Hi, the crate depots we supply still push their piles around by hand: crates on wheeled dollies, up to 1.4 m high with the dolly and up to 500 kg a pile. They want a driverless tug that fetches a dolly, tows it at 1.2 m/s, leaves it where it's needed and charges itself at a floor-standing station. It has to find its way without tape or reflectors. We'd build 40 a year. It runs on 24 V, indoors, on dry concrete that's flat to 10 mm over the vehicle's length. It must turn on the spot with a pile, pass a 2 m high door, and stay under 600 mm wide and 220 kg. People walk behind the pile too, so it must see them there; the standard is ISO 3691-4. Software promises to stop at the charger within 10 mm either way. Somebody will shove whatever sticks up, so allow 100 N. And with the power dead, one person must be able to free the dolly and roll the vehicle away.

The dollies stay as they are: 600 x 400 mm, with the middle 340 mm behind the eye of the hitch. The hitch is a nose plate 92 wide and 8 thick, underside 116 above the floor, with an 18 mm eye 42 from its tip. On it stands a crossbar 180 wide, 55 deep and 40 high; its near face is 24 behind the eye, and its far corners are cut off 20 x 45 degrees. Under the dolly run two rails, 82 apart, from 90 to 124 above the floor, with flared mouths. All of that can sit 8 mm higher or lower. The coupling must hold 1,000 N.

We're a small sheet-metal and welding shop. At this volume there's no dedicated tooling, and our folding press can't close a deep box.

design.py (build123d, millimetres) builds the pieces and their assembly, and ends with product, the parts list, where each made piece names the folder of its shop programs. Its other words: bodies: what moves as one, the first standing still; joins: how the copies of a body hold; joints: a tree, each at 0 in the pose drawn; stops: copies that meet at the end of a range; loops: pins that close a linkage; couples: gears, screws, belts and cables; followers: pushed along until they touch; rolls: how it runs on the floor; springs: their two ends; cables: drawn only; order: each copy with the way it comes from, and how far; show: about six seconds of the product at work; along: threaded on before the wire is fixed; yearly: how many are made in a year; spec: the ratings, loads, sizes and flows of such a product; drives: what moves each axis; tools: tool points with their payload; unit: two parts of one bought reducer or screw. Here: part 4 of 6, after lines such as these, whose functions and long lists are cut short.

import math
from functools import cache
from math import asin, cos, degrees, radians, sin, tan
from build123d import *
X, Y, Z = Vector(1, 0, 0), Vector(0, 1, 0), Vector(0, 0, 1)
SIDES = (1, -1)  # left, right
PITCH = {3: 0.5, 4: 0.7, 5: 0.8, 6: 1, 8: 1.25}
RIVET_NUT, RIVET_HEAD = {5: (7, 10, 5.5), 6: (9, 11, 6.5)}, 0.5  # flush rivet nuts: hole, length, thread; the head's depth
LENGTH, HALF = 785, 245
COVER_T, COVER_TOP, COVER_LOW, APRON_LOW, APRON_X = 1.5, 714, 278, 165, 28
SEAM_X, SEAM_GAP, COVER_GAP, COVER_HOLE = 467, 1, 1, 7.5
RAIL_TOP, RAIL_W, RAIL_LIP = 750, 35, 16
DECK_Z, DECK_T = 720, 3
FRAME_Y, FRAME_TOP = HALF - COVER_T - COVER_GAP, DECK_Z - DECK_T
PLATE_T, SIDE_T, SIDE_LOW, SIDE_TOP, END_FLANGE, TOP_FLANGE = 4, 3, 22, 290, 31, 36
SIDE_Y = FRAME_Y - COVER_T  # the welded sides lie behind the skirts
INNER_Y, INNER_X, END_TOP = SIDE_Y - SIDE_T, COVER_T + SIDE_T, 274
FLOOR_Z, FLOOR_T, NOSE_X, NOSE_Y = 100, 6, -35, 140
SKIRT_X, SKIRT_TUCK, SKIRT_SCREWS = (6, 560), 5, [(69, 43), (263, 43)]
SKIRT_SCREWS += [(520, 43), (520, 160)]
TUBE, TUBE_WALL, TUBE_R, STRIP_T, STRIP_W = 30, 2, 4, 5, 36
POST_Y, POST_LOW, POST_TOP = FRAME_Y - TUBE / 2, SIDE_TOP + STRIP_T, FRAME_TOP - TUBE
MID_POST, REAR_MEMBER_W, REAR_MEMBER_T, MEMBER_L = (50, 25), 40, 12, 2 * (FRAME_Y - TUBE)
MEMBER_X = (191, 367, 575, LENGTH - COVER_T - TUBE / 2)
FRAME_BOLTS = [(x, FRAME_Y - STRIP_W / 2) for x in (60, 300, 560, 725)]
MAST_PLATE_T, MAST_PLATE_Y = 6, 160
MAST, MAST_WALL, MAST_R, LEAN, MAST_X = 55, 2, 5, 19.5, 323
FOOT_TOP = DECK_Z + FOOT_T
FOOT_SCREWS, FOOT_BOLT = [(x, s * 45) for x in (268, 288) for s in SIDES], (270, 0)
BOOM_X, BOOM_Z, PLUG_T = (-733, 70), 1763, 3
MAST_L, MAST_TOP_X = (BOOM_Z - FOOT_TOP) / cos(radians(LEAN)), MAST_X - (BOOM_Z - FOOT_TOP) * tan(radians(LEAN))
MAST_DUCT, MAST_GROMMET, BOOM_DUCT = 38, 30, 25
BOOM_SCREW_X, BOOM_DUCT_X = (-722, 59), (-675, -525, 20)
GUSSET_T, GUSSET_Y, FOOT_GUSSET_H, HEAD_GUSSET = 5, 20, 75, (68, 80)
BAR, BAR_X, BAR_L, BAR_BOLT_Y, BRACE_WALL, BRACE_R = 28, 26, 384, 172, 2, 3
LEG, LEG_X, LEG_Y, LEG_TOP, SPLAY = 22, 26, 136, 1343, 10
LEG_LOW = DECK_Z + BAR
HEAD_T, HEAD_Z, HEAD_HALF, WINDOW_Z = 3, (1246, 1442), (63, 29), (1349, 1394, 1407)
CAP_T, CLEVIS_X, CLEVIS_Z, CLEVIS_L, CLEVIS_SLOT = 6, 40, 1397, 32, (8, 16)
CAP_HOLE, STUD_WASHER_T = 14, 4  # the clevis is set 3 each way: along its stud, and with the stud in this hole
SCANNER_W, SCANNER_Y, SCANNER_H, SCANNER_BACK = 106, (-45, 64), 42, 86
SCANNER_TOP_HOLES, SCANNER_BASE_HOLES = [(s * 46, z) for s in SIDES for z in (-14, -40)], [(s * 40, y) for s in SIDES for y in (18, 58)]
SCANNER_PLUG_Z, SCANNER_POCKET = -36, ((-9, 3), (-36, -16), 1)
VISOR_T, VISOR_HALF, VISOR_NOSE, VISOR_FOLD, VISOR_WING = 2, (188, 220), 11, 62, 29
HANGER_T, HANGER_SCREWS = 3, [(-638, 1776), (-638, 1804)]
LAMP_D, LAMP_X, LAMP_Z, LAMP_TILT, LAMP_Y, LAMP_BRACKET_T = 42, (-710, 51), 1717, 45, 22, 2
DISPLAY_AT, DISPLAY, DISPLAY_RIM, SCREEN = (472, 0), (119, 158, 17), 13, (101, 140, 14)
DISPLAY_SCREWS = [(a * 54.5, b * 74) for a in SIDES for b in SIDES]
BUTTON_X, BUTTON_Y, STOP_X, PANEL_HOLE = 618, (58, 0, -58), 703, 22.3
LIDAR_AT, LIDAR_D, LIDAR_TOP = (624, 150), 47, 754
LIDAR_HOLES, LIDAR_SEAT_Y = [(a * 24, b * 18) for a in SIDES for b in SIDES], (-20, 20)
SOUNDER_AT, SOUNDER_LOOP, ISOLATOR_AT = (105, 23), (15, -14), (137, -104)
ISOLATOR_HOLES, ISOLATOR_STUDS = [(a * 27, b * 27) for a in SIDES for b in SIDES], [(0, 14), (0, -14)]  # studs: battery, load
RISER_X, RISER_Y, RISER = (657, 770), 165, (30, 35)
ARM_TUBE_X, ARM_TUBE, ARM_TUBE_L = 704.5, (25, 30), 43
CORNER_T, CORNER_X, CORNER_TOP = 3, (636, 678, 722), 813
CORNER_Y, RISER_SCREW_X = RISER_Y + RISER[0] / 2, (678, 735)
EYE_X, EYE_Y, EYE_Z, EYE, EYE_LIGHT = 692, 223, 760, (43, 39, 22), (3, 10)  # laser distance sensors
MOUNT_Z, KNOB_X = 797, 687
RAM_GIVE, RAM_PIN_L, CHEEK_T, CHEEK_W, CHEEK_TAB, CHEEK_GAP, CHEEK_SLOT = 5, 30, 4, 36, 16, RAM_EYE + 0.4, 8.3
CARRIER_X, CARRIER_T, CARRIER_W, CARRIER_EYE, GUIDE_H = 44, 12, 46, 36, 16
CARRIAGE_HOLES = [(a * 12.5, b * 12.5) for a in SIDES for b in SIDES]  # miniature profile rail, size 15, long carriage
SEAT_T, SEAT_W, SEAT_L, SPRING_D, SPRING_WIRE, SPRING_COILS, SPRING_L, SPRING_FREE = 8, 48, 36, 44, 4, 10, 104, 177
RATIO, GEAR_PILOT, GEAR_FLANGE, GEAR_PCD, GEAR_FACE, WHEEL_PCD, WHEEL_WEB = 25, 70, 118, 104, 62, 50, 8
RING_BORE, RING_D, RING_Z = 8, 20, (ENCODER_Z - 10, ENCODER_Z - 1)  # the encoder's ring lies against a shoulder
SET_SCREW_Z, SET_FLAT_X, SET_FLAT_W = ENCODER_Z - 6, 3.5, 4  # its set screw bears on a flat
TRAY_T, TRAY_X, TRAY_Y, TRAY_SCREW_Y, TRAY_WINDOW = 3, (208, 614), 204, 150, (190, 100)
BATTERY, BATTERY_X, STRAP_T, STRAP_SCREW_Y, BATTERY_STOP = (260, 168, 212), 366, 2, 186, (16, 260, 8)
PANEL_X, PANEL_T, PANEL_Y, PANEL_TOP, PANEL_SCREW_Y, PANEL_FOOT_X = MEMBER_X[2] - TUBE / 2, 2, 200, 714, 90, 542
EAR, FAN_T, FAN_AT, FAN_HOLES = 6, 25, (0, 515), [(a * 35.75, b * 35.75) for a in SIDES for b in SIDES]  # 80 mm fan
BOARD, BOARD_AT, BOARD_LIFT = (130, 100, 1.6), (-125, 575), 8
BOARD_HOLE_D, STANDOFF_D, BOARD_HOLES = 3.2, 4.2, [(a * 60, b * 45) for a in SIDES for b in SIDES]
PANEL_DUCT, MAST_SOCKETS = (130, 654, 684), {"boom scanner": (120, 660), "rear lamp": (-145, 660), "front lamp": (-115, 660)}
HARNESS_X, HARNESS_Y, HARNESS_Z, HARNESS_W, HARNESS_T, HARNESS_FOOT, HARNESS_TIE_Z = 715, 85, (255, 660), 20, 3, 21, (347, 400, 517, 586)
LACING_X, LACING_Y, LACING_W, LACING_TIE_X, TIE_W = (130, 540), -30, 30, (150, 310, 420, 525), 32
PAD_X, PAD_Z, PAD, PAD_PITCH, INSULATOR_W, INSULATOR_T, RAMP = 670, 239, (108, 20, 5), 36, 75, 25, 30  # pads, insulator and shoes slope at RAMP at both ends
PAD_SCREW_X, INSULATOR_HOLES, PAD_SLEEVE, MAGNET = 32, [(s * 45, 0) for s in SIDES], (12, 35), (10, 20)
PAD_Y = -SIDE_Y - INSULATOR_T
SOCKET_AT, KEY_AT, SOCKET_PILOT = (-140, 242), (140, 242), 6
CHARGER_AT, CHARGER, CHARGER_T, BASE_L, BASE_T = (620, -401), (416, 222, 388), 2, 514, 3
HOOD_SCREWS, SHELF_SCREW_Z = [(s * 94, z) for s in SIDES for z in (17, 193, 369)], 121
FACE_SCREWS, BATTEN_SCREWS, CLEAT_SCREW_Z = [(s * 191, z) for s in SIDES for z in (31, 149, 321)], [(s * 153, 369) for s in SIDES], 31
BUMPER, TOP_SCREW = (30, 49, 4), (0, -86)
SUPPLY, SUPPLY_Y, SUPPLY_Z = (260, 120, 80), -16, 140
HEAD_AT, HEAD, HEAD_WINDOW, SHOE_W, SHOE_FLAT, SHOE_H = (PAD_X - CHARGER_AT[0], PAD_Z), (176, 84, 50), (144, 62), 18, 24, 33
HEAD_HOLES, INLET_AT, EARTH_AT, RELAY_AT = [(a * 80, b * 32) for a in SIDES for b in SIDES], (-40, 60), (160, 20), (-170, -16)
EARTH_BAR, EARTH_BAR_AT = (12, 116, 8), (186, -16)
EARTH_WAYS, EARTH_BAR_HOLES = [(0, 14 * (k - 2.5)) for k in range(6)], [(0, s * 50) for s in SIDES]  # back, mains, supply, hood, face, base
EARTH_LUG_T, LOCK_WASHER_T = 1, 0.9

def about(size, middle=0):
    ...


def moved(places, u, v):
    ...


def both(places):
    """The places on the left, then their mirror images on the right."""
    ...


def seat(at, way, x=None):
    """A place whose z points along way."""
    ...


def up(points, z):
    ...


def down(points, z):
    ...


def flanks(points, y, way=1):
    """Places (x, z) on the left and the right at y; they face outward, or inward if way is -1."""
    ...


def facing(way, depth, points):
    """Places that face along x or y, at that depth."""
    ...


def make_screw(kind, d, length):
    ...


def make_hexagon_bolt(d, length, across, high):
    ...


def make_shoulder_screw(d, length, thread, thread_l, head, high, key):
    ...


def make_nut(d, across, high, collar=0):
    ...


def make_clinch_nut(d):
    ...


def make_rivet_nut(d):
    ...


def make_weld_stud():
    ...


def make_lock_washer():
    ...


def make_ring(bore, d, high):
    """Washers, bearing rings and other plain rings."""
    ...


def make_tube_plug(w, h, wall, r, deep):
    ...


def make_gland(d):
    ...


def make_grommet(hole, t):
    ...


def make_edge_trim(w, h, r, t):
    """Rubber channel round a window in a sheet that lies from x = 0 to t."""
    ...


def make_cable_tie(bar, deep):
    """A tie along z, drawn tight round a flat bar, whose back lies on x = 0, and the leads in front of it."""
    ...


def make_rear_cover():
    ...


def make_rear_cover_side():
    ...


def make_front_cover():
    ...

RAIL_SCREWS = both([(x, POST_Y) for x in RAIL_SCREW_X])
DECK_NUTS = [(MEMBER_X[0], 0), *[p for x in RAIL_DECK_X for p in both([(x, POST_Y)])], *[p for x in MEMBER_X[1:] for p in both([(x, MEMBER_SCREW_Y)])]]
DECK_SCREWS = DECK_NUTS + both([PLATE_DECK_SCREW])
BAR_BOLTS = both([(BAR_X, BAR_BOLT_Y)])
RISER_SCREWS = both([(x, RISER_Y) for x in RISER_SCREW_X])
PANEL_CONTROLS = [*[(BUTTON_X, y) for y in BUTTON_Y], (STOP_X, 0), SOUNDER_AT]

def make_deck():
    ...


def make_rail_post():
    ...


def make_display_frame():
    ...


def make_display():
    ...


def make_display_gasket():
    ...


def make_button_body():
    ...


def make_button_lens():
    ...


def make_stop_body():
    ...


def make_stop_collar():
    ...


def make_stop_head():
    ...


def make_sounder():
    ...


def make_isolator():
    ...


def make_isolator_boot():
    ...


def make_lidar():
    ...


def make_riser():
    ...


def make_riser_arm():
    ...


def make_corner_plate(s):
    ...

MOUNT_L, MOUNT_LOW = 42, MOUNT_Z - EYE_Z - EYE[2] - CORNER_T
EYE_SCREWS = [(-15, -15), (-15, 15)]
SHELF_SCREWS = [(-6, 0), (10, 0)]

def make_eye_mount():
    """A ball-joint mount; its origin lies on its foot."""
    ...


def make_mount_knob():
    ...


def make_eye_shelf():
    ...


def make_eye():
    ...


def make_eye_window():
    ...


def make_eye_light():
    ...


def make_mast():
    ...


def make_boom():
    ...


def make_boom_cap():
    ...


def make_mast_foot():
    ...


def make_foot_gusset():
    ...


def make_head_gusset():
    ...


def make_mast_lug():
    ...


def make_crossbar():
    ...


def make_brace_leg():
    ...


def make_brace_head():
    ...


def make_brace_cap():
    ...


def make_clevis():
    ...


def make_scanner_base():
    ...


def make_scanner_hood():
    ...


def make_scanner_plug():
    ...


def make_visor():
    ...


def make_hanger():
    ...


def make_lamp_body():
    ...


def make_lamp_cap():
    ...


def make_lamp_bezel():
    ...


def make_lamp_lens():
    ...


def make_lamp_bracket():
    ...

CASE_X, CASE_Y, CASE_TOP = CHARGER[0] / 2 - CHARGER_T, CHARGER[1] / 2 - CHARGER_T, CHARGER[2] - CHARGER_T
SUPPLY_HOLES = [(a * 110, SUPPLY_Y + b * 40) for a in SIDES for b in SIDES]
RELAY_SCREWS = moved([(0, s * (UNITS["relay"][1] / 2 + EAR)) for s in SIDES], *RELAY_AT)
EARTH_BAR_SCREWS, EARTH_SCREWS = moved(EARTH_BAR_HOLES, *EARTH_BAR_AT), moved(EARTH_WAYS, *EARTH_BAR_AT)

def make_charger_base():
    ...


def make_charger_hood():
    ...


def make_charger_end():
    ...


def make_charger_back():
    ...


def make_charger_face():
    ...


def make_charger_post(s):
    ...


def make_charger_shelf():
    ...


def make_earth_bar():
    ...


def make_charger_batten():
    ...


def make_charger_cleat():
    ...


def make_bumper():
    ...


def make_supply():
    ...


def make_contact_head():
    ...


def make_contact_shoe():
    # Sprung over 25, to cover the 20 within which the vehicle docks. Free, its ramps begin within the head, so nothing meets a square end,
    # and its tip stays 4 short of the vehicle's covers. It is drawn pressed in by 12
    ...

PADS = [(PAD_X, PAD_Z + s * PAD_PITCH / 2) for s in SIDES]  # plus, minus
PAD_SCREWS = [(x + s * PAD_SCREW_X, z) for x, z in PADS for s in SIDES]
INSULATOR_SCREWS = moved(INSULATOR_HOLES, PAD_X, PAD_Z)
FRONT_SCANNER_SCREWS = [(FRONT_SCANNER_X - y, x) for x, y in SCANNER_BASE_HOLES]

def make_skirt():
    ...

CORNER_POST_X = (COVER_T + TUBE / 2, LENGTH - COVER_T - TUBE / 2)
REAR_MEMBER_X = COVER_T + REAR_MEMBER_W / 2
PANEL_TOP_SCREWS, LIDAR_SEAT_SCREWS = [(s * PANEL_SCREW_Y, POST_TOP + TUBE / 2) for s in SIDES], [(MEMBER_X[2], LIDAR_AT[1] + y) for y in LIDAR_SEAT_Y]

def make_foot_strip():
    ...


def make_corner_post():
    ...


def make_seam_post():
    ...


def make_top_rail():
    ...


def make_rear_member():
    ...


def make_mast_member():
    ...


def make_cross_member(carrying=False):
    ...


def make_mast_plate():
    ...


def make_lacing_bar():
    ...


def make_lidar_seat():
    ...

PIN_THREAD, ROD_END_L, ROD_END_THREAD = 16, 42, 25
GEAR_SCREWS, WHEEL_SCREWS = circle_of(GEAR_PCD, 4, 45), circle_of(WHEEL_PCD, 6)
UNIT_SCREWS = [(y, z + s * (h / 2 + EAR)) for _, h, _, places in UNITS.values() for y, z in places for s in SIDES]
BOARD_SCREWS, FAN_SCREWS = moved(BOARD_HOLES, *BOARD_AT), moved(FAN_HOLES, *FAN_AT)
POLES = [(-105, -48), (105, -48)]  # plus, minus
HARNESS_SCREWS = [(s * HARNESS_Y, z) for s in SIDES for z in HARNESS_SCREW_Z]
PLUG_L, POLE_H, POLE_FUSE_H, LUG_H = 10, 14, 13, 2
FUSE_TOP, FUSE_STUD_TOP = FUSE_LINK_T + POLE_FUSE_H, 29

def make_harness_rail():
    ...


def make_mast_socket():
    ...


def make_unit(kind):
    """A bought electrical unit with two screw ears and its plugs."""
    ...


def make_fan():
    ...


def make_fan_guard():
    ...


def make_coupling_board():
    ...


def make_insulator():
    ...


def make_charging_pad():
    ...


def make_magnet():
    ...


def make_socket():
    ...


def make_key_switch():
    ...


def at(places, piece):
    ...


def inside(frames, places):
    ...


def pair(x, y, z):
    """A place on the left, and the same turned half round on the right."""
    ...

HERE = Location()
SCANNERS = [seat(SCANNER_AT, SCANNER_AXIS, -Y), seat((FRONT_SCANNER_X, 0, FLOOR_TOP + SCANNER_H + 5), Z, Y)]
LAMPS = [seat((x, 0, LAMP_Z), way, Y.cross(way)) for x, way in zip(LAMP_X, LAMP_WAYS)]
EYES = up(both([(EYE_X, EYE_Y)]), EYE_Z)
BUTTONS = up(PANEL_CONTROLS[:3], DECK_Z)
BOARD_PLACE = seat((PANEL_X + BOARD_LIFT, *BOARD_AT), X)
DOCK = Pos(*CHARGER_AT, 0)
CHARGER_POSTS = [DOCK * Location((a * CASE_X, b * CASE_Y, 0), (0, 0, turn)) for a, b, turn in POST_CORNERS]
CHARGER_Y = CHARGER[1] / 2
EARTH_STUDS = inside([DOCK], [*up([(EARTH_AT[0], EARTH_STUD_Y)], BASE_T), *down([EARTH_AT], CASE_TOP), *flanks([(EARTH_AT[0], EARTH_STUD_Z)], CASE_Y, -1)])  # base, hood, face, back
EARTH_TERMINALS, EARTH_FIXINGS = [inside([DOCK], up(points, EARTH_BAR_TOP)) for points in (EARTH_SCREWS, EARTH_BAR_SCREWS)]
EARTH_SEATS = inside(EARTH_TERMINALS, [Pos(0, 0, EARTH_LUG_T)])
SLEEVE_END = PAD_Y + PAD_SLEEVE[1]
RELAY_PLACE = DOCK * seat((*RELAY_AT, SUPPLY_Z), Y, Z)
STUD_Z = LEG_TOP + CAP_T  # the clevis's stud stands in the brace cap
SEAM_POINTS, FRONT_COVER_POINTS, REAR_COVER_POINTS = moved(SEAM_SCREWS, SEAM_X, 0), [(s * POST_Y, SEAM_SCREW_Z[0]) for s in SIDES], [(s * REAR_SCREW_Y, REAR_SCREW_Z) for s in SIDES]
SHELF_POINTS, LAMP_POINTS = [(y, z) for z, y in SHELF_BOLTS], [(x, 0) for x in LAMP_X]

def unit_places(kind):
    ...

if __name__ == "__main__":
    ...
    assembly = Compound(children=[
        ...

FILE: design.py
        *at(facing(-X, PANEL_X - PANEL_T, UNIT_SCREWS + FAN_SCREWS + HARNESS_SCREWS), make_clinch_nut(4)),  # Unit nut
        Pos(PANEL_X - PANEL_T, 0, sum(PANEL_DUCT[1:]) / 2) * make_edge_trim(PANEL_DUCT[0], PANEL_DUCT[2] - PANEL_DUCT[1], 10, PANEL_T),  # Duct trim-1
        *at(unit_places("driver"), make_unit("driver")),  # Servo driver
        *at(unit_places("contactor"), make_unit("contactor")),  # Contactor
        *at(unit_places("precharge"), make_unit("precharge")),  # Precharge relay
        *at(unit_places("fuse"), make_unit("fuse")),  # Main fuse
        *at(unit_places("traction"), make_unit("traction")),  # Traction block
        *at(unit_places("terminals"), make_unit("terminals")),  # Terminal block
        *at(unit_places("charge"), make_unit("charge")),  # Charge block
        *at(unit_places("junction"), make_unit("junction")),  # Brake junction
        *at(unit_places("safety"), make_unit("safety")),  # Safety controller
        *at(unit_places("converter"), make_unit("converter")),  # Converter
        *at(unit_places("computer"), make_unit("computer")),  # Computer
        *at(unit_places("switch"), make_unit("switch")),  # Network switch
        *at(facing(X, PANEL_X + 3, UNIT_SCREWS), make_screw("cap", 4, 8)),  # Unit screw
        Pos(PANEL_X, *FAN_AT) * make_fan(),  # Fan-1
        Pos(PANEL_X + FAN_T, *FAN_AT) * make_fan_guard(),  # Fan guard-1
        *at(facing(X, PANEL_X + FAN_T + 1.5, FAN_SCREWS), make_screw("cap", 4, 35)),  # Fan screw
        *at(facing(X, PANEL_X - PANEL_T, BOARD_SCREWS), make_ring(3, STANDOFF_D, PANEL_T + BOARD_LIFT)),  # Standoff
        BOARD_PLACE * make_coupling_board(),  # Coupling board-1
        *at(facing(X, PANEL_X + BOARD_LIFT + BOARD[2], BOARD_SCREWS), make_screw("cap", 3, 6)),  # Board screw
        *at(up(both([(PANEL_X, HARNESS_Y)]), 0), make_harness_rail()),  # Harness rail
        *at(facing(X, PANEL_X + HARNESS_T, HARNESS_SCREWS), make_screw("cap", 4, 8)),  # Harness rail screw
        *at([Pos(HARNESS_X + HARNESS_T, s * HARNESS_Y, z) for s in SIDES for z in HARNESS_TIE_Z], make_cable_tie(HARNESS_W, 34)),  # Rail tie
        *at(facing(X, PANEL_X, MAST_SOCKETS.values()), make_mast_socket()),  # Mast socket
        *at(facing(-X, PANEL_X - PANEL_T, MAST_SOCKETS.values()), make_nut(16, 19, 3)),  # Mast socket nut
        seat((PAD_X, -SIDE_Y, PAD_Z), -Y) * make_insulator(),  # Insulator-1
        seat((PAD_X, -SIDE_Y, PAD_Z), -Y) * make_magnet(),  # Docking magnet-1
        *at(facing(Y, -INNER_Y, INSULATOR_SCREWS), make_screw("cap", 6, 16)),  # Insulator screw
        *at(facing(-Y, PAD_Y, PADS), make_charging_pad()),  # Charging pad
        *at(facing(-Y, PAD_Y - PAD[2], PAD_SCREWS), make_screw("sunk", 6, 18)),  # Pad screw
        *at(facing(-Y, PAD_Y - PAD[2], PADS), make_screw("sunk", 6, 50)),  # Contact screw
        *at(facing(Y, PAD_Y, PADS), make_ring(6.4, *PAD_SLEEVE)),  # Pad sleeve
        *at(facing(Y, SLEEVE_END, PADS), make_ring(6.4, 12, 1.5)),  # Pad lug
        *at(facing(Y, SLEEVE_END + 1.5, PADS), make_nut(6, 10, 5.2, 7)),  # Pad lock nut
        seat((LENGTH - COVER_T, *SOCKET_AT), X) * make_socket(),  # Charging socket-1
        seat((LENGTH - COVER_T, *KEY_AT), X) * make_key_switch(),  # Brake release switch-1
        *at(facing(-X, LENGTH - INNER_X, [SOCKET_AT, KEY_AT]), make_ring(22, 29, 6)),  # Socket nut
        *at(SCANNERS, make_scanner_base()),  # Scanner
        *at(SCANNERS, make_scanner_hood()),  # Scanner hood
        *at(inside(SCANNERS, [seat((0, SCANNER_BACK, SCANNER_PLUG_Z), Y)]), make_scanner_plug()),  # Scanner plug
        *at(down(FRONT_SCANNER_SCREWS, FLOOR_Z), make_screw("button", 5, 12)),  # Front scanner screw
        # Upper frame
        *at(up(both([(LENGTH / 2, FRAME_Y - STRIP_W / 2)]), SIDE_TOP), make_foot_strip()),  # Foot strip
        *at([Pos(x, s * POST_Y, 0) for x in CORNER_POST_X for s in SIDES], make_corner_post()),  # Corner post
        *at(pair(SEAM_X, HALF - COVER_T - MID_POST[1] / 2, 0), make_seam_post()),  # Seam post
        *at(up(both([(0, POST_Y)]), POST_TOP + TUBE / 2), make_top_rail()),  # Top rail
        Pos(REAR_MEMBER_X, 0, FRAME_TOP - REAR_MEMBER_T / 2) * make_rear_member(),  # Rear member-1
        Pos(MEMBER_X[0], 0, POST_TOP + TUBE / 2) * make_mast_member(),  # Mast member-1
        *at(up([(x, 0) for x in MEMBER_X[1::2]], POST_TOP + TUBE / 2), make_cross_member()),  # Cross member
        Pos(MEMBER_X[2], 0, POST_TOP + TUBE / 2) * make_cross_member(carrying=True),  # Carrying member-1
        Pos(0, 0, FRAME_TOP - MAST_PLATE_T) * make_mast_plate(),  # Mast plate-1
        Pos(0, LACING_Y, POST_TOP) * make_lacing_bar(),  # Lacing bar-1
        *at([seat((x, LACING_Y, POST_TOP), -X, Z) for x in LACING_TIE_X], make_cable_tie(LACING_W, 22)),  # Bar tie
        Pos(*LIDAR_AT, POST_TOP) * make_lidar_seat(),  # Lidar seat-1
        *at(up(DECK_NUTS, FRAME_TOP), make_rivet_nut(6)),  # Deck nut
        *at(flanks(SEAM_POINTS, HALF - COVER_T), make_rivet_nut(6)),  # Seam nut
        *at(facing(X, LENGTH - COVER_T, FRONT_COVER_POINTS), make_rivet_nut(6)),  # Front cover nut
        *at(facing(-X, PANEL_X, PANEL_TOP_SCREWS), make_rivet_nut(6)),  # Plate top nut
        *at(down(LIDAR_SEAT_SCREWS, POST_TOP), make_rivet_nut(6)),  # Lidar seat nut
        *at(down(LIDAR_SEAT_SCREWS, POST_TOP - TRAY_T), make_screw("button", 6, 16)),  # Lidar seat screw
        Pos(MAST_X, 0, FRAME_TOP) * make_grommet(MAST_GROMMET, MAST_PLATE_T),  # Mast grommet-1
        *at(up(both(FRAME_BOLTS), POST_LOW), make_screw("cap", 6, 12)),  # Frame bolt
        Pos(*LIDAR_AT, POST_TOP) * make_lidar(),  # Lidar-1
        *at(down(moved(LIDAR_HOLES, *LIDAR_AT), POST_TOP - TRAY_T), make_screw("cap", 3, 8)),  # Lidar screw
        # Deck and its controls
        Pos(0, 0, FRAME_TOP) * make_deck(),  # Deck-1
        *at(up(DECK_SCREWS, DECK_Z), make_screw("button", 6, 16)),  # Deck screw
        *at(up(RAIL_SCREWS, DECK_Z), make_rail_post()),  # Rail post
        Pos(*DISPLAY_AT, DECK_Z) * make_display_gasket(),  # Display gasket-1
        Pos(*DISPLAY_AT, DECK_Z) * make_display(),  # Display-1
        Pos(*DISPLAY_AT, DECK_Z) * make_display_frame(),  # Display frame-1
        *at(down(moved(DISPLAY_SCREWS, *DISPLAY_AT), FRAME_TOP), make_screw("pan", 2.9, 9.5)),  # Display screw
        *at(BUTTONS, make_button_body()),  # Button
        BUTTONS[0] * make_button_lens(),  # Reset lens-1
        BUTTONS[1] * make_button_lens(),  # Halt lens-1
        BUTTONS[2] * make_button_lens(),  # Start lens-1
        Pos(STOP_X, 0, DECK_Z) * make_stop_body(),  # Stop button-1
        Pos(STOP_X, 0, DECK_Z) * make_stop_collar(),  # Stop collar-1
        Pos(STOP_X, 0, DECK_Z) * make_stop_head(),  # Stop head-1
        Pos(*SOUNDER_AT, DECK_Z) * make_sounder(),  # Sounder-1
        *at(down(PANEL_CONTROLS, FRAME_TOP), make_ring(22, 29, 6)),  # Panel nut
        Pos(*ISOLATOR_AT, DECK_Z) * make_isolator(),  # Isolator-1
        Pos(*ISOLATOR_AT, DECK_Z) * make_isolator_boot(),  # Isolator boot-1
        *at(down(moved(ISOLATOR_HOLES, *ISOLATOR_AT), FRAME_TOP), make_screw("button", 4, 8)),  # Isolator screw
        # Corner brackets
        *at(up(both([(0, RISER_Y)]), DECK_Z + RISER[1] / 2), make_riser()),  # Riser
        *at(pair(ARM_TUBE_X, CORNER_Y, DECK_Z + RISER[1] + ARM_TUBE[1] / 2), make_riser_arm()),  # Riser arm
        Pos(0, CORNER_Y, 0) * make_corner_plate(1),  # Left corner plate-1
        Pos(0, -CORNER_Y, 0) * make_corner_plate(-1),  # Right corner plate-1
        *at([seat((x, s * RISER_Y, DECK_Z + RISER[1] / 2), way) for x, way in zip(RISER_X, (-X, X)) for s in SIDES], make_tube_plug(*RISER, TUBE_WALL, TUBE_R, 12)),  # Riser plug
        *at(flanks([(ARM_TUBE_X, DECK_Z + RISER[1] + ARM_TUBE[1] / 2)], CORNER_Y - ARM_TUBE_L, -1), make_tube_plug(*ARM_TUBE, BRACE_WALL, BRACE_R, 10)),  # Arm plug
        *at(down(RISER_SCREWS, FRAME_TOP), make_screw("button", 6, 16)),  # Riser screw
        *at(down(RISER_SCREWS, DECK_Z), make_rivet_nut(6)),  # Riser nut
        *at(down(both([(ARM_TUBE_X, RISER_Y)]), DECK_Z), make_grommet(12, TUBE_WALL)),  # Riser grommet
        *at(flanks([(ARM_TUBE_X, EYE_Z + EYE[2] / 2)], CORNER_Y + CORNER_T), make_grommet(12, CORNER_T)),  # Corner grommet
        *at(up(both([(CORNER_X[2] - CORNER_T, EYE_Y)]), MOUNT_Z), make_eye_mount()),  # Sensor mount
        *at(inside(up(both([(KNOB_X, EYE_Y)]), MOUNT_Z + 2), flanks([(0, 0)], 11)), make_mount_knob()),  # Mount knob
        *at(facing(X, CORNER_X[2], [(s * EYE_Y, MOUNT_Z) for s in SIDES]), make_screw("button", 5, 10)),  # Mount screw
        *at(inside(EYES, down([(0, 0)], EYE[2] + CORNER_T)), make_eye_shelf()),  # Sensor shelf
        *at(inside(EYES, down(SHELF_SCREWS, EYE[2])), make_screw("sunk", 3, 8)),  # Sensor shelf screw
        *at(EYES, make_eye()),  # Pile sensor
        *at(EYES, make_eye_window()),  # Sensor window
        *at(inside(EYES, facing(-Y, 0.5 - EYE[1] / 2, [EYE_LIGHT])), make_eye_light()),  # Sensor light
        *at(inside(EYES, up(EYE_SCREWS, EYE[2] + CORNER_T)), make_screw("button", 3, 8)),  # Sensor screw
        # Mast, boom and brace
        Pos(0, 0, DECK_Z) * make_mast_foot(),  # Mast foot-1
        Location((MAST_X, 0, FOOT_TOP), (0, -LEAN, 0)) * make_mast(),  # Mast-1
        Pos(0, 0, BOOM_Z + MAST / 2) * make_boom(),  # Boom-1
        *at(up(both([(0, GUSSET_Y)]), 0), make_foot_gusset()),  # Foot gusset
        HERE * make_head_gusset(),  # Head gusset-1
        HERE * make_mast_lug(),  # Mast lug-1
        *at(up(FOOT_SCREWS, FOOT_TOP), make_screw("button", 6, 16)),  # Foot screw
        seat((*FOOT_BOLT, FRAME_TOP - MAST_PLATE_T), -Z) * make_screw("cap", 8, 25),  # Foot bolt-1
        Pos(*FOOT_BOLT, FOOT_TOP) * make_nut(8, 13, 6.8, 9.2),  # Foot nut-1
        *at([seat((x, 0, BOOM_Z + MAST / 2), way) for x, way in zip(BOOM_X, (-X, X))], make_boom_cap()),  # Boom cap
        *at(flanks([(BOOM_SCREW_X[1], BOOM_Z + MAST / 2)], MAST / 2), make_screw("pan", 4.8, 13)),  # Front cap screw
        *at(flanks([(BOOM_SCREW_X[0], BOOM_Z + MAST / 2)], MAST / 2), make_screw("pan", 4.8, 13)),  # Rear cap screw
        Pos(BAR_X, 0, DECK_Z + BAR / 2) * make_crossbar(),  # Crossbar-1
        *at([p * Rot(SPLAY, 0, 0) * Rot(0, 0, 90) for p in pair(LEG_X, LEG_Y, LEG_LOW)], make_brace_leg()),  # Brace leg
        Pos(LEG_X - LEG / 2 - HEAD_T, 0, 0) * make_brace_head(),  # Brace head-1
        Pos(0, 0, LEG_TOP) * make_brace_cap(),  # Brace cap-1
        *at(flanks([(BAR_X, DECK_Z + BAR / 2)], BAR_L / 2), make_tube_plug(BAR, BAR, BRACE_WALL, BRACE_R, 10)),  # Crossbar plug
        *at(up(BAR_BOLTS, LEG_LOW), make_ring(8.4, 16, 1.6)),  # Crossbar washer
        *at(up(BAR_BOLTS, LEG_LOW + 1.6), make_screw("cap", 8, 45)),  # Crossbar bolt
        *at(up(BAR_BOLTS, DECK_Z + BRACE_WALL), make_ring(8.4, 15, BAR - 2 * BRACE_WALL)),  # Crossbar sleeve
        Pos(CLEVIS_X, 0, CLEVIS_Z - CLEVIS_L) * make_clevis(),  # Clevis-1
        seat((CLEVIS_X, 0, LEG_TOP - STUD_WASHER_T), -Z) * make_hexagon_bolt(8, 40, 13, 5.3),  # Clevis screw-1
        *at([Pos(CLEVIS_X, 0, z) for z in (LEG_TOP - STUD_WASHER_T, STUD_Z)], make_ring(8.4, 23, STUD_WASHER_T)),  # Stud washer
        *at([Pos(CLEVIS_X, 0, z) for z in (STUD_Z + STUD_WASHER_T, CLEVIS_Z - CLEVIS_L - 4)], make_nut(8, 13, 4)),  # Stud nut
        *at(flanks([(CLEVIS_X, CLEVIS_Z)], 8), make_ring(8.4, 16, 1.6)),  # Clevis washer
        seat((CLEVIS_X, -9.6, CLEVIS_Z), -Y) * make_shoulder_screw(8, 20, 6, 11, 13, 5.5, 4),  # Clevis bolt-1
        seat((CLEVIS_X, 10.4, CLEVIS_Z), Y) * make_nut(6, 10, 5.2, 7),  # Clevis nut-1
        SCANNERS[0] * make_visor(),  # Visor-1
        *at(up(both([(0, (MAST + HANGER_T) / 2)]), 0), make_hanger()),  # Hanger
        *at(flanks(HANGER_SCREWS, MAST / 2 + HANGER_T), make_screw("button", 5, 16)),  # Hanger screw
        *at(flanks(HANGER_SCREWS, MAST / 2), make_rivet_nut(5)),  # Hanger nut

        *at(inside(SCANNERS[:1], facing(Y, SCANNER_BACK + VISOR_T, SCANNER_TOP_HOLES)), make_screw("cap", 5, 10)),  # Boom scanner screw
        *at(up(LAMP_POINTS, BOOM_Z), make_lamp_bracket()),  # Lamp bracket
        *at(down(LAMP_POINTS, BOOM_Z - LAMP_BRACKET_T), make_screw("button", 6, 16)),  # Lamp bracket screw
        *at(down(LAMP_POINTS, BOOM_Z), make_rivet_nut(6)),  # Lamp bracket nut
        *at(LAMPS, make_lamp_body()),  # Lamp
        *at(LAMPS, make_lamp_cap()),  # Lamp cap
        *at(LAMPS, make_lamp_bezel()),  # Lamp bezel
        *at(LAMPS, make_lamp_lens()),  # Lamp lens
        *at(flanks([(x, LAMP_Z) for x in LAMP_X], LAMP_Y + LAMP_BRACKET_T), make_screw("button", 5, 10)),  # Lamp screw
        *at(down([(x, 0) for x in BOOM_DUCT_X], BOOM_Z), make_grommet(12, MAST_WALL)),  # Boom grommet
        seat((MAST_TOP_X, 0, BOOM_Z), -Z) * make_grommet(BOOM_DUCT, MAST_WALL),  # Masthead grommet-1
        # Covers
        HERE * make_rear_cover(),  # Rear cover-1
        HERE * make_rear_cover_side(),  # Rear cover side-1
        HERE * make_front_cover(),  # Front cover-1
        *at(up(RAIL_SCREWS, RAIL_TOP), make_screw("button", 6, 10)),  # Rail screw
        *at(flanks(SEAM_POINTS, HALF), make_screw("button", 6, 16)),  # Seam screw
        *at(facing(-X, 0, REAR_COVER_POINTS), make_screw("button", 6, 10)),  # Rear cover screw
        *at(facing(X, LENGTH, FRONT_COVER_POINTS), make_screw("button", 6, 16)),  # Front cover screw
        *at(up(both([(0, SIDE_Y + COVER_T / 2)]), 0), make_skirt()),  # Skirt
        *at(flanks(SKIRT_SCREWS, FRAME_Y), make_screw("button", 6, 10)),  # Skirt screw
        # Charger
        DOCK * make_charger_base(),  # Charger base-1
        *at(CHARGER_POSTS[:2], make_charger_post(1)),  # Left charger post
        *at(CHARGER_POSTS[2:], make_charger_post(-1)),  # Right charger post
        DOCK * Pos(0, -CASE_Y, 0) * make_charger_cleat(),  # Charger cleat-1
        DOCK * make_charger_shelf(),  # Charger shelf-1
        DOCK * Pos(0, 0, SUPPLY_Z) * make_supply(),  # Charger supply-1
        *at(inside([DOCK], down(SUPPLY_HOLES, SUPPLY_Z - CHARGER_T)), make_screw("cap", 4, 8)),  # Supply screw
        RELAY_PLACE * make_unit("relay"),  # Charger relay-1
        *at(inside([DOCK], up(RELAY_SCREWS, SUPPLY_Z + 3)), make_screw("cap", 4, 8)),  # Relay screw
        *at(inside([DOCK], [*[seat((s * (CASE_X - CHARGER_T), 0, SHELF_SCREW_Z), -s * X) for s in SIDES], *down(EARTH_BAR_SCREWS + RELAY_SCREWS, SUPPLY_Z - CHARGER_T)]), make_clinch_nut(4)),  # Charger shelf nut
        DOCK * Pos(*EARTH_BAR_AT, SUPPLY_Z) * make_earth_bar(),  # Earth bar-1
        *at(EARTH_SEATS + EARTH_FIXINGS, make_lock_washer()),  # Earth washer
        *at(inside(EARTH_SEATS, [Pos(0, 0, LOCK_WASHER_T)]), make_screw("cap", 4, 8)),  # Earth screw
        *at(inside(EARTH_FIXINGS, [Pos(0, 0, LOCK_WASHER_T)]), make_screw("cap", 4, 16)),  # Earth bar screw
        *at(EARTH_STUDS, make_weld_stud()),  # Earth stud
        *at([*inside(EARTH_STUDS, [Pos(0, 0, 1)]), *EARTH_TERMINALS], make_ring(4.3, 8, EARTH_LUG_T)),  # Earth lug
        *at(inside(EARTH_STUDS, [Pos(0, 0, 1 + EARTH_LUG_T)]), make_nut(4, 7, 3.2, 5)),  # Earth nut
        DOCK * Pos(EARTH_AT[0], INLET_AT[0], SUPPLY_Z) * make_grommet(24, CHARGER_T),  # Shelf grommet-1
        DOCK * make_charger_hood(),  # Charger hood-1
        DOCK * Pos(CASE_X, 0, 0) * make_charger_end(),  # Charger end-1
        *at(inside([DOCK], [p for s in SIDES for p in facing(s * X, s * CHARGER[0] / 2, [*HOOD_SCREWS, (0, SHELF_SCREW_Z)])]), make_screw("button", 4, 8)),  # Hood screw
        DOCK * Pos(0, -CHARGER_Y, 0) * make_charger_back(),  # Charger back-1
        DOCK * Pos(0, -CASE_Y, BATTEN_SCREWS[0][1]) * make_charger_batten(),  # Charger batten-1
        *at(inside([DOCK], facing(-Y, -CHARGER_Y, BATTEN_SCREWS)), make_screw("button", 4, 8)),  # Batten screw
        *at(inside([DOCK], facing(-Y, -CHARGER_Y, [*FACE_SCREWS, (0, CLEAT_SCREW_Z)])), make_screw("button", 4, 8)),  # Back screw
        DOCK * Pos(*TOP_SCREW, CHARGER[2]) * make_screw("button", 4, 8),  # Top screw-1
        *at(inside([DOCK], up([(s * (CASE_X - 0.5 - BUMPER[0] / 2), y) for y in (-CHARGER_Y - BUMPER[2], CHARGER_Y) for s in SIDES], CASE_TOP - 0.5 - BUMPER[1] / 2)), make_bumper()),  # Bumper
        DOCK * Pos(0, CASE_Y, 0) * make_charger_face(),  # Charger face-1
        *at(inside([DOCK], facing(Y, CHARGER_Y, FACE_SCREWS)), make_screw("button", 4, 8)),  # Face screw
        DOCK * Pos(HEAD_AT[0], CASE_Y, PAD_Z) * make_contact_head(),  # Contact head-1
        *at([DOCK * Pos(HEAD_AT[0], CASE_Y, z) for _, z in PADS], make_contact_shoe()),  # Contact shoe
        *at(inside([DOCK], facing(Y, CHARGER_Y, moved(HEAD_HOLES, *HEAD_AT))), make_screw("button", 4, 8)),  # Head screw
        DOCK * seat((CHARGER[0] / 2, *INLET_AT), X) * make_gland(12),  # Mains gland-1
        DOCK * seat((CASE_X, *INLET_AT), -X) * make_nut(12, 15, 5),  # Gland nut-1
    ])


# The product

S235, DC01, STAINLESS, ALUMINIUM = "mild steel S235", "steel DC01", "stainless steel 304", "aluminium 6061-T6"
BLACK, ORANGE, ZINC = "#1e1e20 paint", "#e2691a paint", "zinc steel"


def made(material, finish, *names):
    return {name: {"folder": name.lower().replace(" ", "_"), "material": material, "finish": finish} for name in names}


def standard(size, *names, finish=ZINC):
    return {name: {"bought": size, "finish": finish} for name in names}


def bought(what, material, finish, grams, *threads):
    return {"bought": what, "material": material, "finish": finish, "grams": grams, **({"threads": [t for some in threads for t in some]} if threads else {})}


def threads(d, axis, span, places=((0, 0),), male=False, pitch=None):
    point = {"x": lambda u, v, w: [w, u, v], "y": lambda u, v, w: [u, w, v], "z": lambda u, v, w: [u, v, w]}[axis]
    return [{"male": male, "d": d, "pitch": pitch or PITCH[d], "from": point(*p, span[0]), "to": point(*p, span[1])} for p in places]


CASTOR = "swivel castor, top plate 100 x 78, 75 x 25 polyurethane, 100 kg"
MOTOR = "frameless torque motor 85 x 13, bore 51, 1.4 N m, Hall sensors, 24 V winding 3000 rpm"
REDUCER = "planetary wheel reducer 25:1, size 90, 80 N m, sealed, with wheel bearings"
WHEEL = "polyurethane drive wheel 200 x 50, flange bore, 500 kg"
BRAKE = "spring-applied motor brake 2 N m, 24 V 20 W, keyed hub 10"
ROD_END = "rod end with male thread M8, ISO 12240-4"
ENCODER = "magnetic kit encoder 36, 1024 lines, ring with bore 8 and set screw"
RAM = "electric linear actuator 24 V, 700 N, 25 mm/s, stroke 70, self-locking, with adjustable rod eye, end switches and their signal leads"
LIFTER = "electric linear actuator 24 V, 500 N, 25 mm/s, stroke 50, self-locking, with adjustable rod eye, end switches and their signal leads"
FUSE_HOLDER = "battery terminal fuse holder 300 A: copper link with an insulated M8 stud"
GUIDE = "profile rail and carriage miniature 15, long, 130 long"
SCANNER = "safety laser scanner 24 V 4 W, 275 degrees, PL d"
LAMP = "blue LED floor spot 24 V 5 W"
BUTTON = "lit flush push button 22 mm, 24 V"
STOP = "emergency stop button 22 mm, lit collar, 2 NC"
PROBE = "inductive proximity sensor M12, 24 V, range 8"
PILE_SENSOR = "laser distance sensor 24 V 1 W"
CONTACT = "charging contact head 60 A, two sprung shoes, with magnetic docking sensor"
PANEL_THREAD = threads(22, "z", (-16, -0.5), male=True, pitch=1.5)
STUD_THREAD = threads(10, "z", (-13, 0), male=True, pitch=1)
BUFFER_THREAD = threads(8, "z", (-SEAT_T, 0), male=True)


def rivet_nuts(d, grams, *names):
    _, long, thread = RIVET_NUT[d]
    return {name: bought(f"flush blind rivet nut M{d}, small countersunk head, as set", "zinc steel", ZINC, grams, threads(d, "z", (thread - long, -long))) for name in names}


pieces = {
    **made(S235, BLACK, "Rear floor", "Front floor", "Left chassis side", "Right chassis side", "Bulkhead", "Front plate", "Brow", "Pivot lug", "Spring seat", "Lift column", "Hitch stop", "Conduit", "Ram cheek"),
    **made(S235, BLACK, "Cradle", "Shelf bracket", "Swing arm", "Torsion tube", "Arm boss", "Droop plate", "Latch arm", "Probe bracket", "Pin carrier", "Carrier nose", "Pin steady", "Battery tray", "Battery stop", "Battery strap"),
    **made(S235, BLACK, "Foot strip", "Corner post", "Seam post", "Top rail", "Rear member", "Mast member", "Cross member", "Carrying member", "Mast plate", "Lidar seat", "Lacing bar"),
    **made(S235, BLACK, "Mast foot", "Mast", "Boom", "Foot gusset", "Head gusset", "Mast lug", "Crossbar", "Brace leg", "Brace head", "Brace cap", "Visor", "Hanger", "Lamp bracket"),
    **made(S235, ORANGE, "Deck", "Rail post", "Riser", "Riser arm", "Left corner plate", "Right corner plate", "Sensor shelf"),
    **made(S235, ORANGE, "Charger base", "Left charger post", "Right charger post", "Charger cleat", "Charger batten"),
    **made(DC01, ORANGE, "Rear cover", "Rear cover side", "Front cover", "Charger hood", "Charger end", "Charger back", "Charger face"),
    **made(DC01, BLACK, "Skirt"),
    **made("galvanised steel DX51D", ZINC, "Electrical plate", "Harness rail", "Charger shelf"),
    **made(S235, ZINC, "Encoder plate"),
    **made(STAINLESS, "stainless steel", "Tongue", "Tongue tip"),
    **made("stainless steel 303", "stainless steel", "Latch post", "Ram post", "Ram plunger"),
    **made(ALUMINIUM, "aluminium", "Motor housing", "Brake cap"),
    **made("steel C45", "steel", "Rotor shaft", "Pivot sleeve"),
    **made("steel C45", ZINC, "End shield", "Lock pin"),
    **made("nickel silver", "nickel", "Latch hub", "Crank bush"),
    **made("spring steel", "blackened steel", "Spring", "Latch spring"),
    **made("copper", "nickel", "Charging pad"),
    **made("acetal (POM)", "black plastic", "Insulator"),
    **made("PA12", "#26221f plastic", "Display frame"),
    **made("PA12", "#1e1e20 plastic", "Boom cap"),
    **made("foam", "black rubber", "Display gasket", "Battery pad"),
    **made("rubber EPDM", "black rubber", "Bumper"),
    **made("FR4", "green", "Coupling board"),
    **standard("ISO7380 M3x8", "Sensor screw"),
    **standard("ISO7380 M4x8", "Isolator screw"),
    **standard("ISO7380 M4x8", "Hood screw", "Batten screw", "Back screw", "Face screw", "Head screw", "Top screw", finish="#b8541a paint"),
    **standard("ISO7380 M5x10", "Mount screw"),
    **standard("ISO7380 M5x10", "Lamp screw", finish="blackened steel"),
    **standard("ISO7380 M5x12", "Front scanner screw"),
    **standard("ISO7380 M5x16", "Shelf screw", "Plunger screw"),
    **standard("ISO7380 M5x16", "Hanger screw", finish="blackened steel"),
    **standard("ISO7380 M6x10", "Rail screw", "Rear cover screw", "Skirt screw"),
    **standard("ISO7380 M6x16", "Deck screw", "Riser screw", "Lamp bracket screw", "Seam screw", "Front cover screw", "Foot screw", "Lidar seat screw"),
    **standard("ISO7380 M8x25", "Rod end screw"),
    **standard("ISO4762 M3x6", "Encoder screw", "Board screw"),
    **standard("ISO4762 M3x8", "Lidar screw"),
    **standard("ISO4762 M3x10", "Guide rail screw"),
    **standard("ISO4762 M3x16", "Carrier screw"),
    **standard("ISO4762 M4x8", "Probe screw", "Unit screw", "Harness rail screw", "Supply screw", "Relay screw", "Earth screw"),
    **standard("ISO4762 M4x16", "Earth bar screw"),
    **standard("ISO4762 M4x20", "Cap screw"),
    **standard("ISO4762 M4x35", "Fan screw"),
    **standard("ISO4762 M4x40", "Brake screw"),
    **standard("ISO4762 M5x10", "Boom scanner screw"),
    **standard("ISO4762 M5x12", "Steady screw"),
    **standard("ISO4762 M6x10", "Strap screw", "Plate foot screw"),
    **standard("ISO4762 M6x12", "Tray screw", "Frame bolt"),
    **standard("ISO4762 M6x16", "Ram post screw", "Droop screw", "Plate top screw", "Insulator screw"),
    **standard("ISO4762 M6x18", "Wheel screw"),
    **standard("ISO4762 M6x30", "Reducer screw"),
    **standard("ISO4762 M8x20", "Latch post screw"),
    **standard("ISO4762 M8x22", "Tongue bolt"),
    **standard("ISO4762 M8x25", "Foot bolt"),
    **standard("ISO4762 M8x45", "Crossbar bolt"),
    **standard("ISO4762 M10x100", "Pivot screw"),
    **standard("ISO4026 M3x5", "Encoder set screw"),
    **standard("ISO10642 M3x8", "Sensor shelf screw"),
    **standard("ISO10642 M6x18", "Castor screw", "Pad screw"),
    **standard("ISO10642 M6x50", "Contact screw"),
    **standard("ISO4017 M8x12", "Latch bolt", "Pole bolt"),
    **standard("ISO4017 M8x40", "Clevis screw"),
    **standard("TAPPING 2.9x9.5", "Display screw"),
    **standard("TAPPING 4.8x13", "Front cap screw"),
    **standard("TAPPING 4.8x13", "Rear cap screw", finish="blackened steel"),
    **standard("ISO10511 M4", "Earth nut"),
    **standard("ISO7040 M5", "Shelf nut"),
    **standard("ISO7040 M6", "Castor nut", "Clevis nut", "Pad lock nut", "Ram pin nut"),
    **standard("ISO7040 M8", "Tongue nut", "Fuse nut", "Foot nut"),
    **standard("ISO7040 M10", "Pivot nut"),
    **standard("CLINCH M4", "Unit nut", "Charger shelf nut"),
    **standard("CLINCH M6", "Frame nut", "Skirt nut", "Rear cover nut", "Tray nut", "Droop nut", "Strap nut", "Plate foot nut"),
    **standard("STANDOFF M3x10", "Standoff"),
    **rivet_nuts(5, 1.2, "Hanger nut"),
    **rivet_nuts(6, 2.6, "Deck nut", "Seam nut", "Front cover nut", "Plate top nut", "Lidar seat nut", "Riser nut", "Lamp bracket nut"),
    **standard("ISO4035 M8", "Lock pin nut", "Stud nut"),
    **standard("ISO4035 M10x1", "Guide nut", "Latch nut"),
    **standard("ISO4035 M12x1", "Probe nut"),
    **standard("ISO7089 M8", "Crossbar washer", "Clevis washer"),
    **standard("BEARING 6002", "Bearing inner ring", "Bearing outer ring", finish="ground steel"),
    **standard("ORING 75x2", "Cap seal", finish="black rubber"),
    **standard("GLAND M12", "Cap gland", "Mains gland", finish="grey plastic"),
    **standard("GLAND M16", "Motor gland", finish="grey plastic"),
    "Preload washer": bought("wave spring washer for bearing 6201, 31.6 x 26.4 x 0.4, 50 N", "spring steel", "bright steel", 0.744) | {"flexible": True},  # a 6002 has the same outside
    "Earth stud": bought("weld stud M4 x 12, copper plated", S235, "copper", 1, threads(4, "z", (2, 12), male=True)),
    "Earth bar": bought("brass earth bar 12 x 8, six ways M4", "brass", "brass", 85, threads(4, "z", (EARTH_BAR[2], 0), EARTH_WAYS)),
    "Earth washer": bought("spring lock washer M4, DIN 127 B, 4.1 x 7.6 x 0.9", "zinc steel", ZINC, 0.2),
    "Earth lug": bought("crimp lug M4, 2.5 mm2", "copper", "tin", 0.3),  # of each lug only the eye is drawn, and its cable ends on the screw
    "Pad lug": bought("crimp lug M6, 6 mm2", "copper", "tin", 1.1),
    "Pole lug": bought("crimp lug M8, 16 mm2", "copper", "tin", 2.6),
    "Pad sleeve": bought("brass spacer sleeve 12 x 6.4 x 35, tinned", "brass", "tin", 24),
    "Docking magnet": bought("neodymium rod magnet 10 x 20", "neodymium", "nickel", 12),
    "Pole fuse": bought("battery terminal fuse 100 A, 58 V, for a holder with an insulated M8 stud", "ceramic and copper", "yellow plastic", 25),
    "Fuse link": bought(FUSE_HOLDER, "copper", "tin", 28),
    "Fuse insulator": bought(FUSE_HOLDER, "PA6-GF30", "black plastic", 5),
    "Fuse stud": bought(FUSE_HOLDER, "stainless steel", "stainless steel", 16, threads(8, "z", (FUSE_TOP, FUSE_STUD_TOP), male=True)),
    "Fuse boot": bought("rubber boot for a terminal fuse holder", "rubber", "#c8201e plastic", 16),
    "Pole boot": bought("rubber boot for a battery pole of 18", "rubber", "black rubber", 4),
    "Isolator boot": bought("rubber terminal cover for the isolator switch", "rubber", "black rubber", 17),
    "Conduit bush": bought("push-in end bush for steel conduit 25", "LDPE", "black plastic", 1),
    "Rail tie": bought("cable tie 4.8 x 200", "PA6", "black plastic", 1.4),
    "Bar tie": bought("cable tie 4.8 x 160", "PA6", "black plastic", 1.1),
    "Mast socket": bought("panel feed-through M12, 8 poles, keyed, with two field-wired plugs", "brass and PA6", "nickel", 45, threads(16, "z", (-12, -0.5), male=True, pitch=1.5)),
    "Mast socket nut": bought("panel nut M16 x 1.5", "brass", "nickel", 3, threads(16, "z", (0, 3), pitch=1.5)),
    "Window trim": bought("rubber edge channel for 4 mm sheet, 240 long", "rubber", "black rubber", 5),
    "Duct trim": bought("rubber edge channel for 2 mm sheet, 305 long", "rubber", "black rubber", 5),
    "Gland nut": bought("cable gland lock nut M12 x 1.5", "PA6", "grey plastic", 1, threads(12, "z", (0, 5), pitch=1.5)),
    "Latch washer": bought("large washer M8, ISO 7093", "steel", ZINC, 6),
    "Plunger washer": bought("large washer M5, ISO 7093", "steel", ZINC, 1.2),
    "Pivot shim": bought("pack of shim rings 10 x 16, DIN 988, made up to 2", "steel", "bright steel", 1.9),
    "Stud washer": bought("hardened clamping washer M8, 8.4 x 23 x 4, DIN 6340", "hardened steel", ZINC, 11),
    **{f"{name} release pin": bought("detent pin 8 x 30 with ring", "zinc steel", ZINC, 20) for name in ("Latch", "Lift")},
    "Ram pin": bought("shoulder screw 8 x 30 M6, ISO 7379", "steel", ZINC, 19, threads(6, "z", (-RAM_PIN_L - 11, -RAM_PIN_L), male=True)),
    **{name: bought("shoulder screw 8 x 20 M6, ISO 7379", "steel", ZINC, 15, threads(6, "z", (-31, -20), male=True)) for name in ("Lift ram pin", "Clevis bolt")},
    "Pivot bush": bought("flanged bush 16 x 18 x 17, PTFE-lined", "bronze", "bronze", 8),
    "Sun key": bought("parallel key 5 x 5 x 14, DIN 6885", "steel", "steel", 2.5),
    "Brake key": bought("parallel key 3 x 3 x 10, DIN 6885", "steel", "steel", 0.7),
    "Bump buffer": bought("conical rubber buffer 30/22 x 40, stud M8", "rubber", "black rubber", 32, BUFFER_THREAD),
    "Droop buffer": bought("rubber buffer 30 x 15, stud M8", "rubber", "black rubber", 24, BUFFER_THREAD),
    "Castor plate": bought(CASTOR, "zinc steel", ZINC, 260),
    "Castor fork": bought(CASTOR, "zinc steel", ZINC, 270),
    "Castor hub": bought(CASTOR, "aluminium", "aluminium", 130),
    "Castor tyre": bought(CASTOR, "polyurethane", "#d06a20 plastic", 60),
    "Stator": bought(MOTOR, "laminated silicon steel and copper", "copper", 336),
    "Rotor": bought(MOTOR, "steel ring with neodymium magnets", "nickel", 120),
    "Reducer housing": bought(REDUCER, "steel", "blackened steel", 2100),
    "Reducer sun": bought(REDUCER, "steel", "steel", 70),
    "Reducer output": bought(REDUCER, "steel", "steel", 950, threads(6, "z", (GEAR_FACE, GEAR_FACE - 12), WHEEL_SCREWS)),
    "Wheel centre": bought(WHEEL, "cast iron", "grey paint", 2800),
    "Wheel tyre": bought(WHEEL, "polyurethane", "#d06a20 plastic", 420),
    "Brake body": bought(BRAKE, "mild steel S235", ZINC, 600),
    "Brake disc": bought(BRAKE, "steel hub, aluminium disc with linings", "black", 53),
    "Encoder reader": bought(ENCODER, "PA6", "black plastic", 15),
    "Encoder ring": bought(ENCODER, "steel", "steel", 18, threads(3, "x", (RING_D / 2, RING_BORE / 2), [(0, SET_SCREW_Z)])),
    "Guide stud": bought("stud track roller 24 x 21, M10 x 1", "steel", ZINC, 35, STUD_THREAD),
    "Guide roller": bought("stud track roller 24 x 21, M10 x 1", "bearing steel", "ground steel", 55),
    "Latch stud": bought("stud track roller 27 x 11, M10 x 1", "steel", ZINC, 33, STUD_THREAD),
    "Latch roller": bought("stud track roller 27 x 11, M10 x 1", "bearing steel", "ground steel", 39),
    "Ram housing": bought(RAM, "aluminium and zinc", "black paint", 720),
    "Ram rod": bought(RAM, "stainless steel", "chrome", 170),
    "Lift ram housing": bought(LIFTER, "aluminium and zinc", "black paint", 680),
    "Lift ram rod": bought(LIFTER, "stainless steel", "chrome", 140),
    "Probe": bought(PROBE, "brass", "nickel", 25, threads(12, "z", (-32, 2), male=True, pitch=1)),
    "Probe cap": bought(PROBE, "PBT", "#2f8be0 plastic", 2),
    "Guide rail": bought(GUIDE, "bearing steel", "ground steel", 138),
    "Guide carriage": bought(GUIDE, "bearing steel", "ground steel", 92, threads(3, "x", (-GUIDE_H, 5 - GUIDE_H), CARRIAGE_HOLES)),
    "Rod end": bought(ROD_END, "zinc steel", ZINC, 28, threads(8, "z", (-ROD_END_L, ROD_END_THREAD - ROD_END_L), male=True)),
    "Rod end ball": bought(ROD_END, "bearing steel", "brass", 10),
    "Battery": bought("lead traction battery 12 V 75 Ah, AGM, poles tapped M8", "lead and ABS", "dark grey plastic", 23000, threads(8, "z", (BATTERY[2] + POLE_H, BATTERY[2]), POLES)),
    "Servo driver": bought("brushless servo driver 24 V, 25 A, 60 A peak, with safe torque off and a logic supply of its own", "aluminium", "black paint", 450),
    "Contactor": bought("DC contactor 24 V 125 A with mirror contact", "PA6", "black plastic", 400),
    "Precharge relay": bought("precharge relay 24 V with resistor 10 ohm 25 W", "PA6", "black plastic", 70),
    "Main fuse": bought("fuse holder with 80 A main fuse", "PA6", "red plastic", 110),
    "Traction block": bought("distribution block 125 A, one pole, with a fused 7.5 A outlet", "PA6", "grey plastic", 120),
    "Charge block": bought("charging block 24 V: a blocking diode for each of two inlets, 30 A fuse, fused 5 A outlet", "aluminium", "black paint", 160),
    "Brake junction": bought("junction module 24 V for two brakes and two encoders, with splitters and decoupling diodes", "PA6", "grey plastic", 80),
    "Charger relay": bought("relay module 24 V 40 A with sensor input", "PA6", "black plastic", 70),
    "Brake release switch": bought("key switch 22 mm, 24 V 10 A, 1 NO + 1 NC", "zinc", "chrome", 70, PANEL_THREAD),
    "Terminal block": bought("distribution block 125 A, both poles, with fused 10 A outlets", "PA6", "grey plastic", 300),
    "Safety controller": bought("safety controller 24 V 6 W, PL e, with speed monitor and brake outputs", "PC", "yellow plastic", 550),
    "Converter": bought("DC converter 18-36 V to 24 V 150 W", "aluminium", "aluminium", 480),
    "Computer": bought("fanless computer 24 V 25 W with radio, CAN and RS-485", "aluminium", "dark grey paint", 1100),
    "Network switch": bought("Ethernet switch 24 V 2 W, three ports and a supply plug", "aluminium", "blue paint", 160),
    "Fan": bought("fan 80 x 25, 24 V 2 W", "PBT", "black plastic", 80),
    "Fan guard": bought("finger guard 80 x 80", "steel", "chrome", 20),
    "Charging socket": bought("charging socket 22 mm, 2 poles, 40 A, keyed, with a break contact that the plug opens", "PA6", "black plastic", 40, PANEL_THREAD),
    "Socket nut": bought("panel nut M22 x 1.5", "PA6", "grey plastic", 4, threads(22, "z", (0, 6), pitch=1.5)),
    "Panel nut": bought("panel nut M22 x 1.5", "PA6", "grey plastic", 4, threads(22, "z", (0, 6), pitch=1.5)),
    "Scanner": bought(SCANNER, "aluminium", "#c9ad22 paint", 520, threads(5, "y", (SCANNER_BACK, SCANNER_BACK - 10), SCANNER_TOP_HOLES), threads(5, "z", (-SCANNER_H - 5, 4 - SCANNER_H), SCANNER_BASE_HOLES)),
    "Scanner hood": bought(SCANNER, "PC", "#151515 plastic", 130),
    "Scanner plug": bought(SCANNER, "brass", "black plastic", 20),
    "Lidar": bought("3D lidar 360 degrees, 9-27 V 6.5 W", "aluminium", "#a9abad paint", 265, threads(3, "z", (0, 7), LIDAR_HOLES)),
    "Display": bought("touch display 6.5 inch, 24 V 5 W", "glass", "#46527a plastic", 320),
    "Button": bought(BUTTON, "stainless steel", "stainless steel", 35, PANEL_THREAD),
    "Reset lens": bought(BUTTON, "PC", "#5a3a78 plastic", 2),
    "Halt lens": bought(BUTTON, "PC", "#d84a4a plastic", 2),
    "Start lens": bought(BUTTON, "PC", "#6f8a3a plastic", 2),
    "Stop button": bought(STOP, "PA6", "white plastic", 55, PANEL_THREAD),
    "Stop collar": bought(STOP, "PA6", "#f5c81e plastic", 20),
    "Stop head": bought(STOP, "PA6", "#d81e1e plastic", 10),
    "Sounder": bought("panel sounder 22 mm, 24 V 0.5 W", "PA6", "black plastic", 25, PANEL_THREAD),
    "Isolator": bought("battery isolator switch 24 V 275 A", "PC", "#d4141c plastic", 260, threads(4, "z", (0, 5.5), ISOLATOR_HOLES)),
    "Riser plug": bought("ribbed tube plug 30 x 35", "LDPE", "black plastic", 5),
    "Arm plug": bought("ribbed tube plug 25 x 30", "LDPE", "black plastic", 4),
    "Crossbar plug": bought("ribbed tube plug 28 x 28", "LDPE", "#1e1e20 plastic", 4),
    "Sensor mount": bought("ball-joint sensor mount", "aluminium", "black paint", 45, threads(5, "x", (0, -9)), threads(4, "y", about(22), [(KNOB_X - CORNER_X[2] + CORNER_T, 2)]), threads(3, "z", (-MOUNT_LOW, 7 - MOUNT_LOW), moved(SHELF_SCREWS, EYE_X - CORNER_X[2] + CORNER_T, 0))),
    "Mount knob": bought("thumb screw M4 x 8", "steel", "#e07a30 plastic", 3, threads(4, "z", (-8, 0), male=True)),
    "Pile sensor": bought(PILE_SENSOR, "zinc", "#5fb2c8 paint", 70, threads(3, "z", (EYE[2], EYE[2] - 7), EYE_SCREWS)),
    "Sensor window": bought(PILE_SENSOR, "acrylic", "#e0101c plastic", 1),
    "Sensor light": bought(PILE_SENSOR, "acrylic", "#b4f0a0 plastic", 0.1),
    "Clevis": bought("clevis G8 x 16, DIN 71752", "steel", ZINC, 37, threads(8, "z", (0, 16))),
    "Lamp": bought(LAMP, "aluminium", "#1c2f96 paint", 120, threads(5, "y", (LAMP_Y, 13)), threads(5, "y", (-LAMP_Y, -13))),
    "Lamp cap": bought(LAMP, "PA6", "black plastic", 10),
    "Lamp bezel": bought(LAMP, "aluminium", "chrome", 20),
    "Lamp lens": bought(LAMP, "glass", "#8090b8 plastic", 8),
    **{f"{place} grommet": bought("rubber grommet 12 x 9", "rubber", "black rubber", 1) for place in ("Boom", "Riser", "Corner")},
    "Shelf grommet": bought("rubber grommet 24 x 21", "rubber", "black rubber", 2),
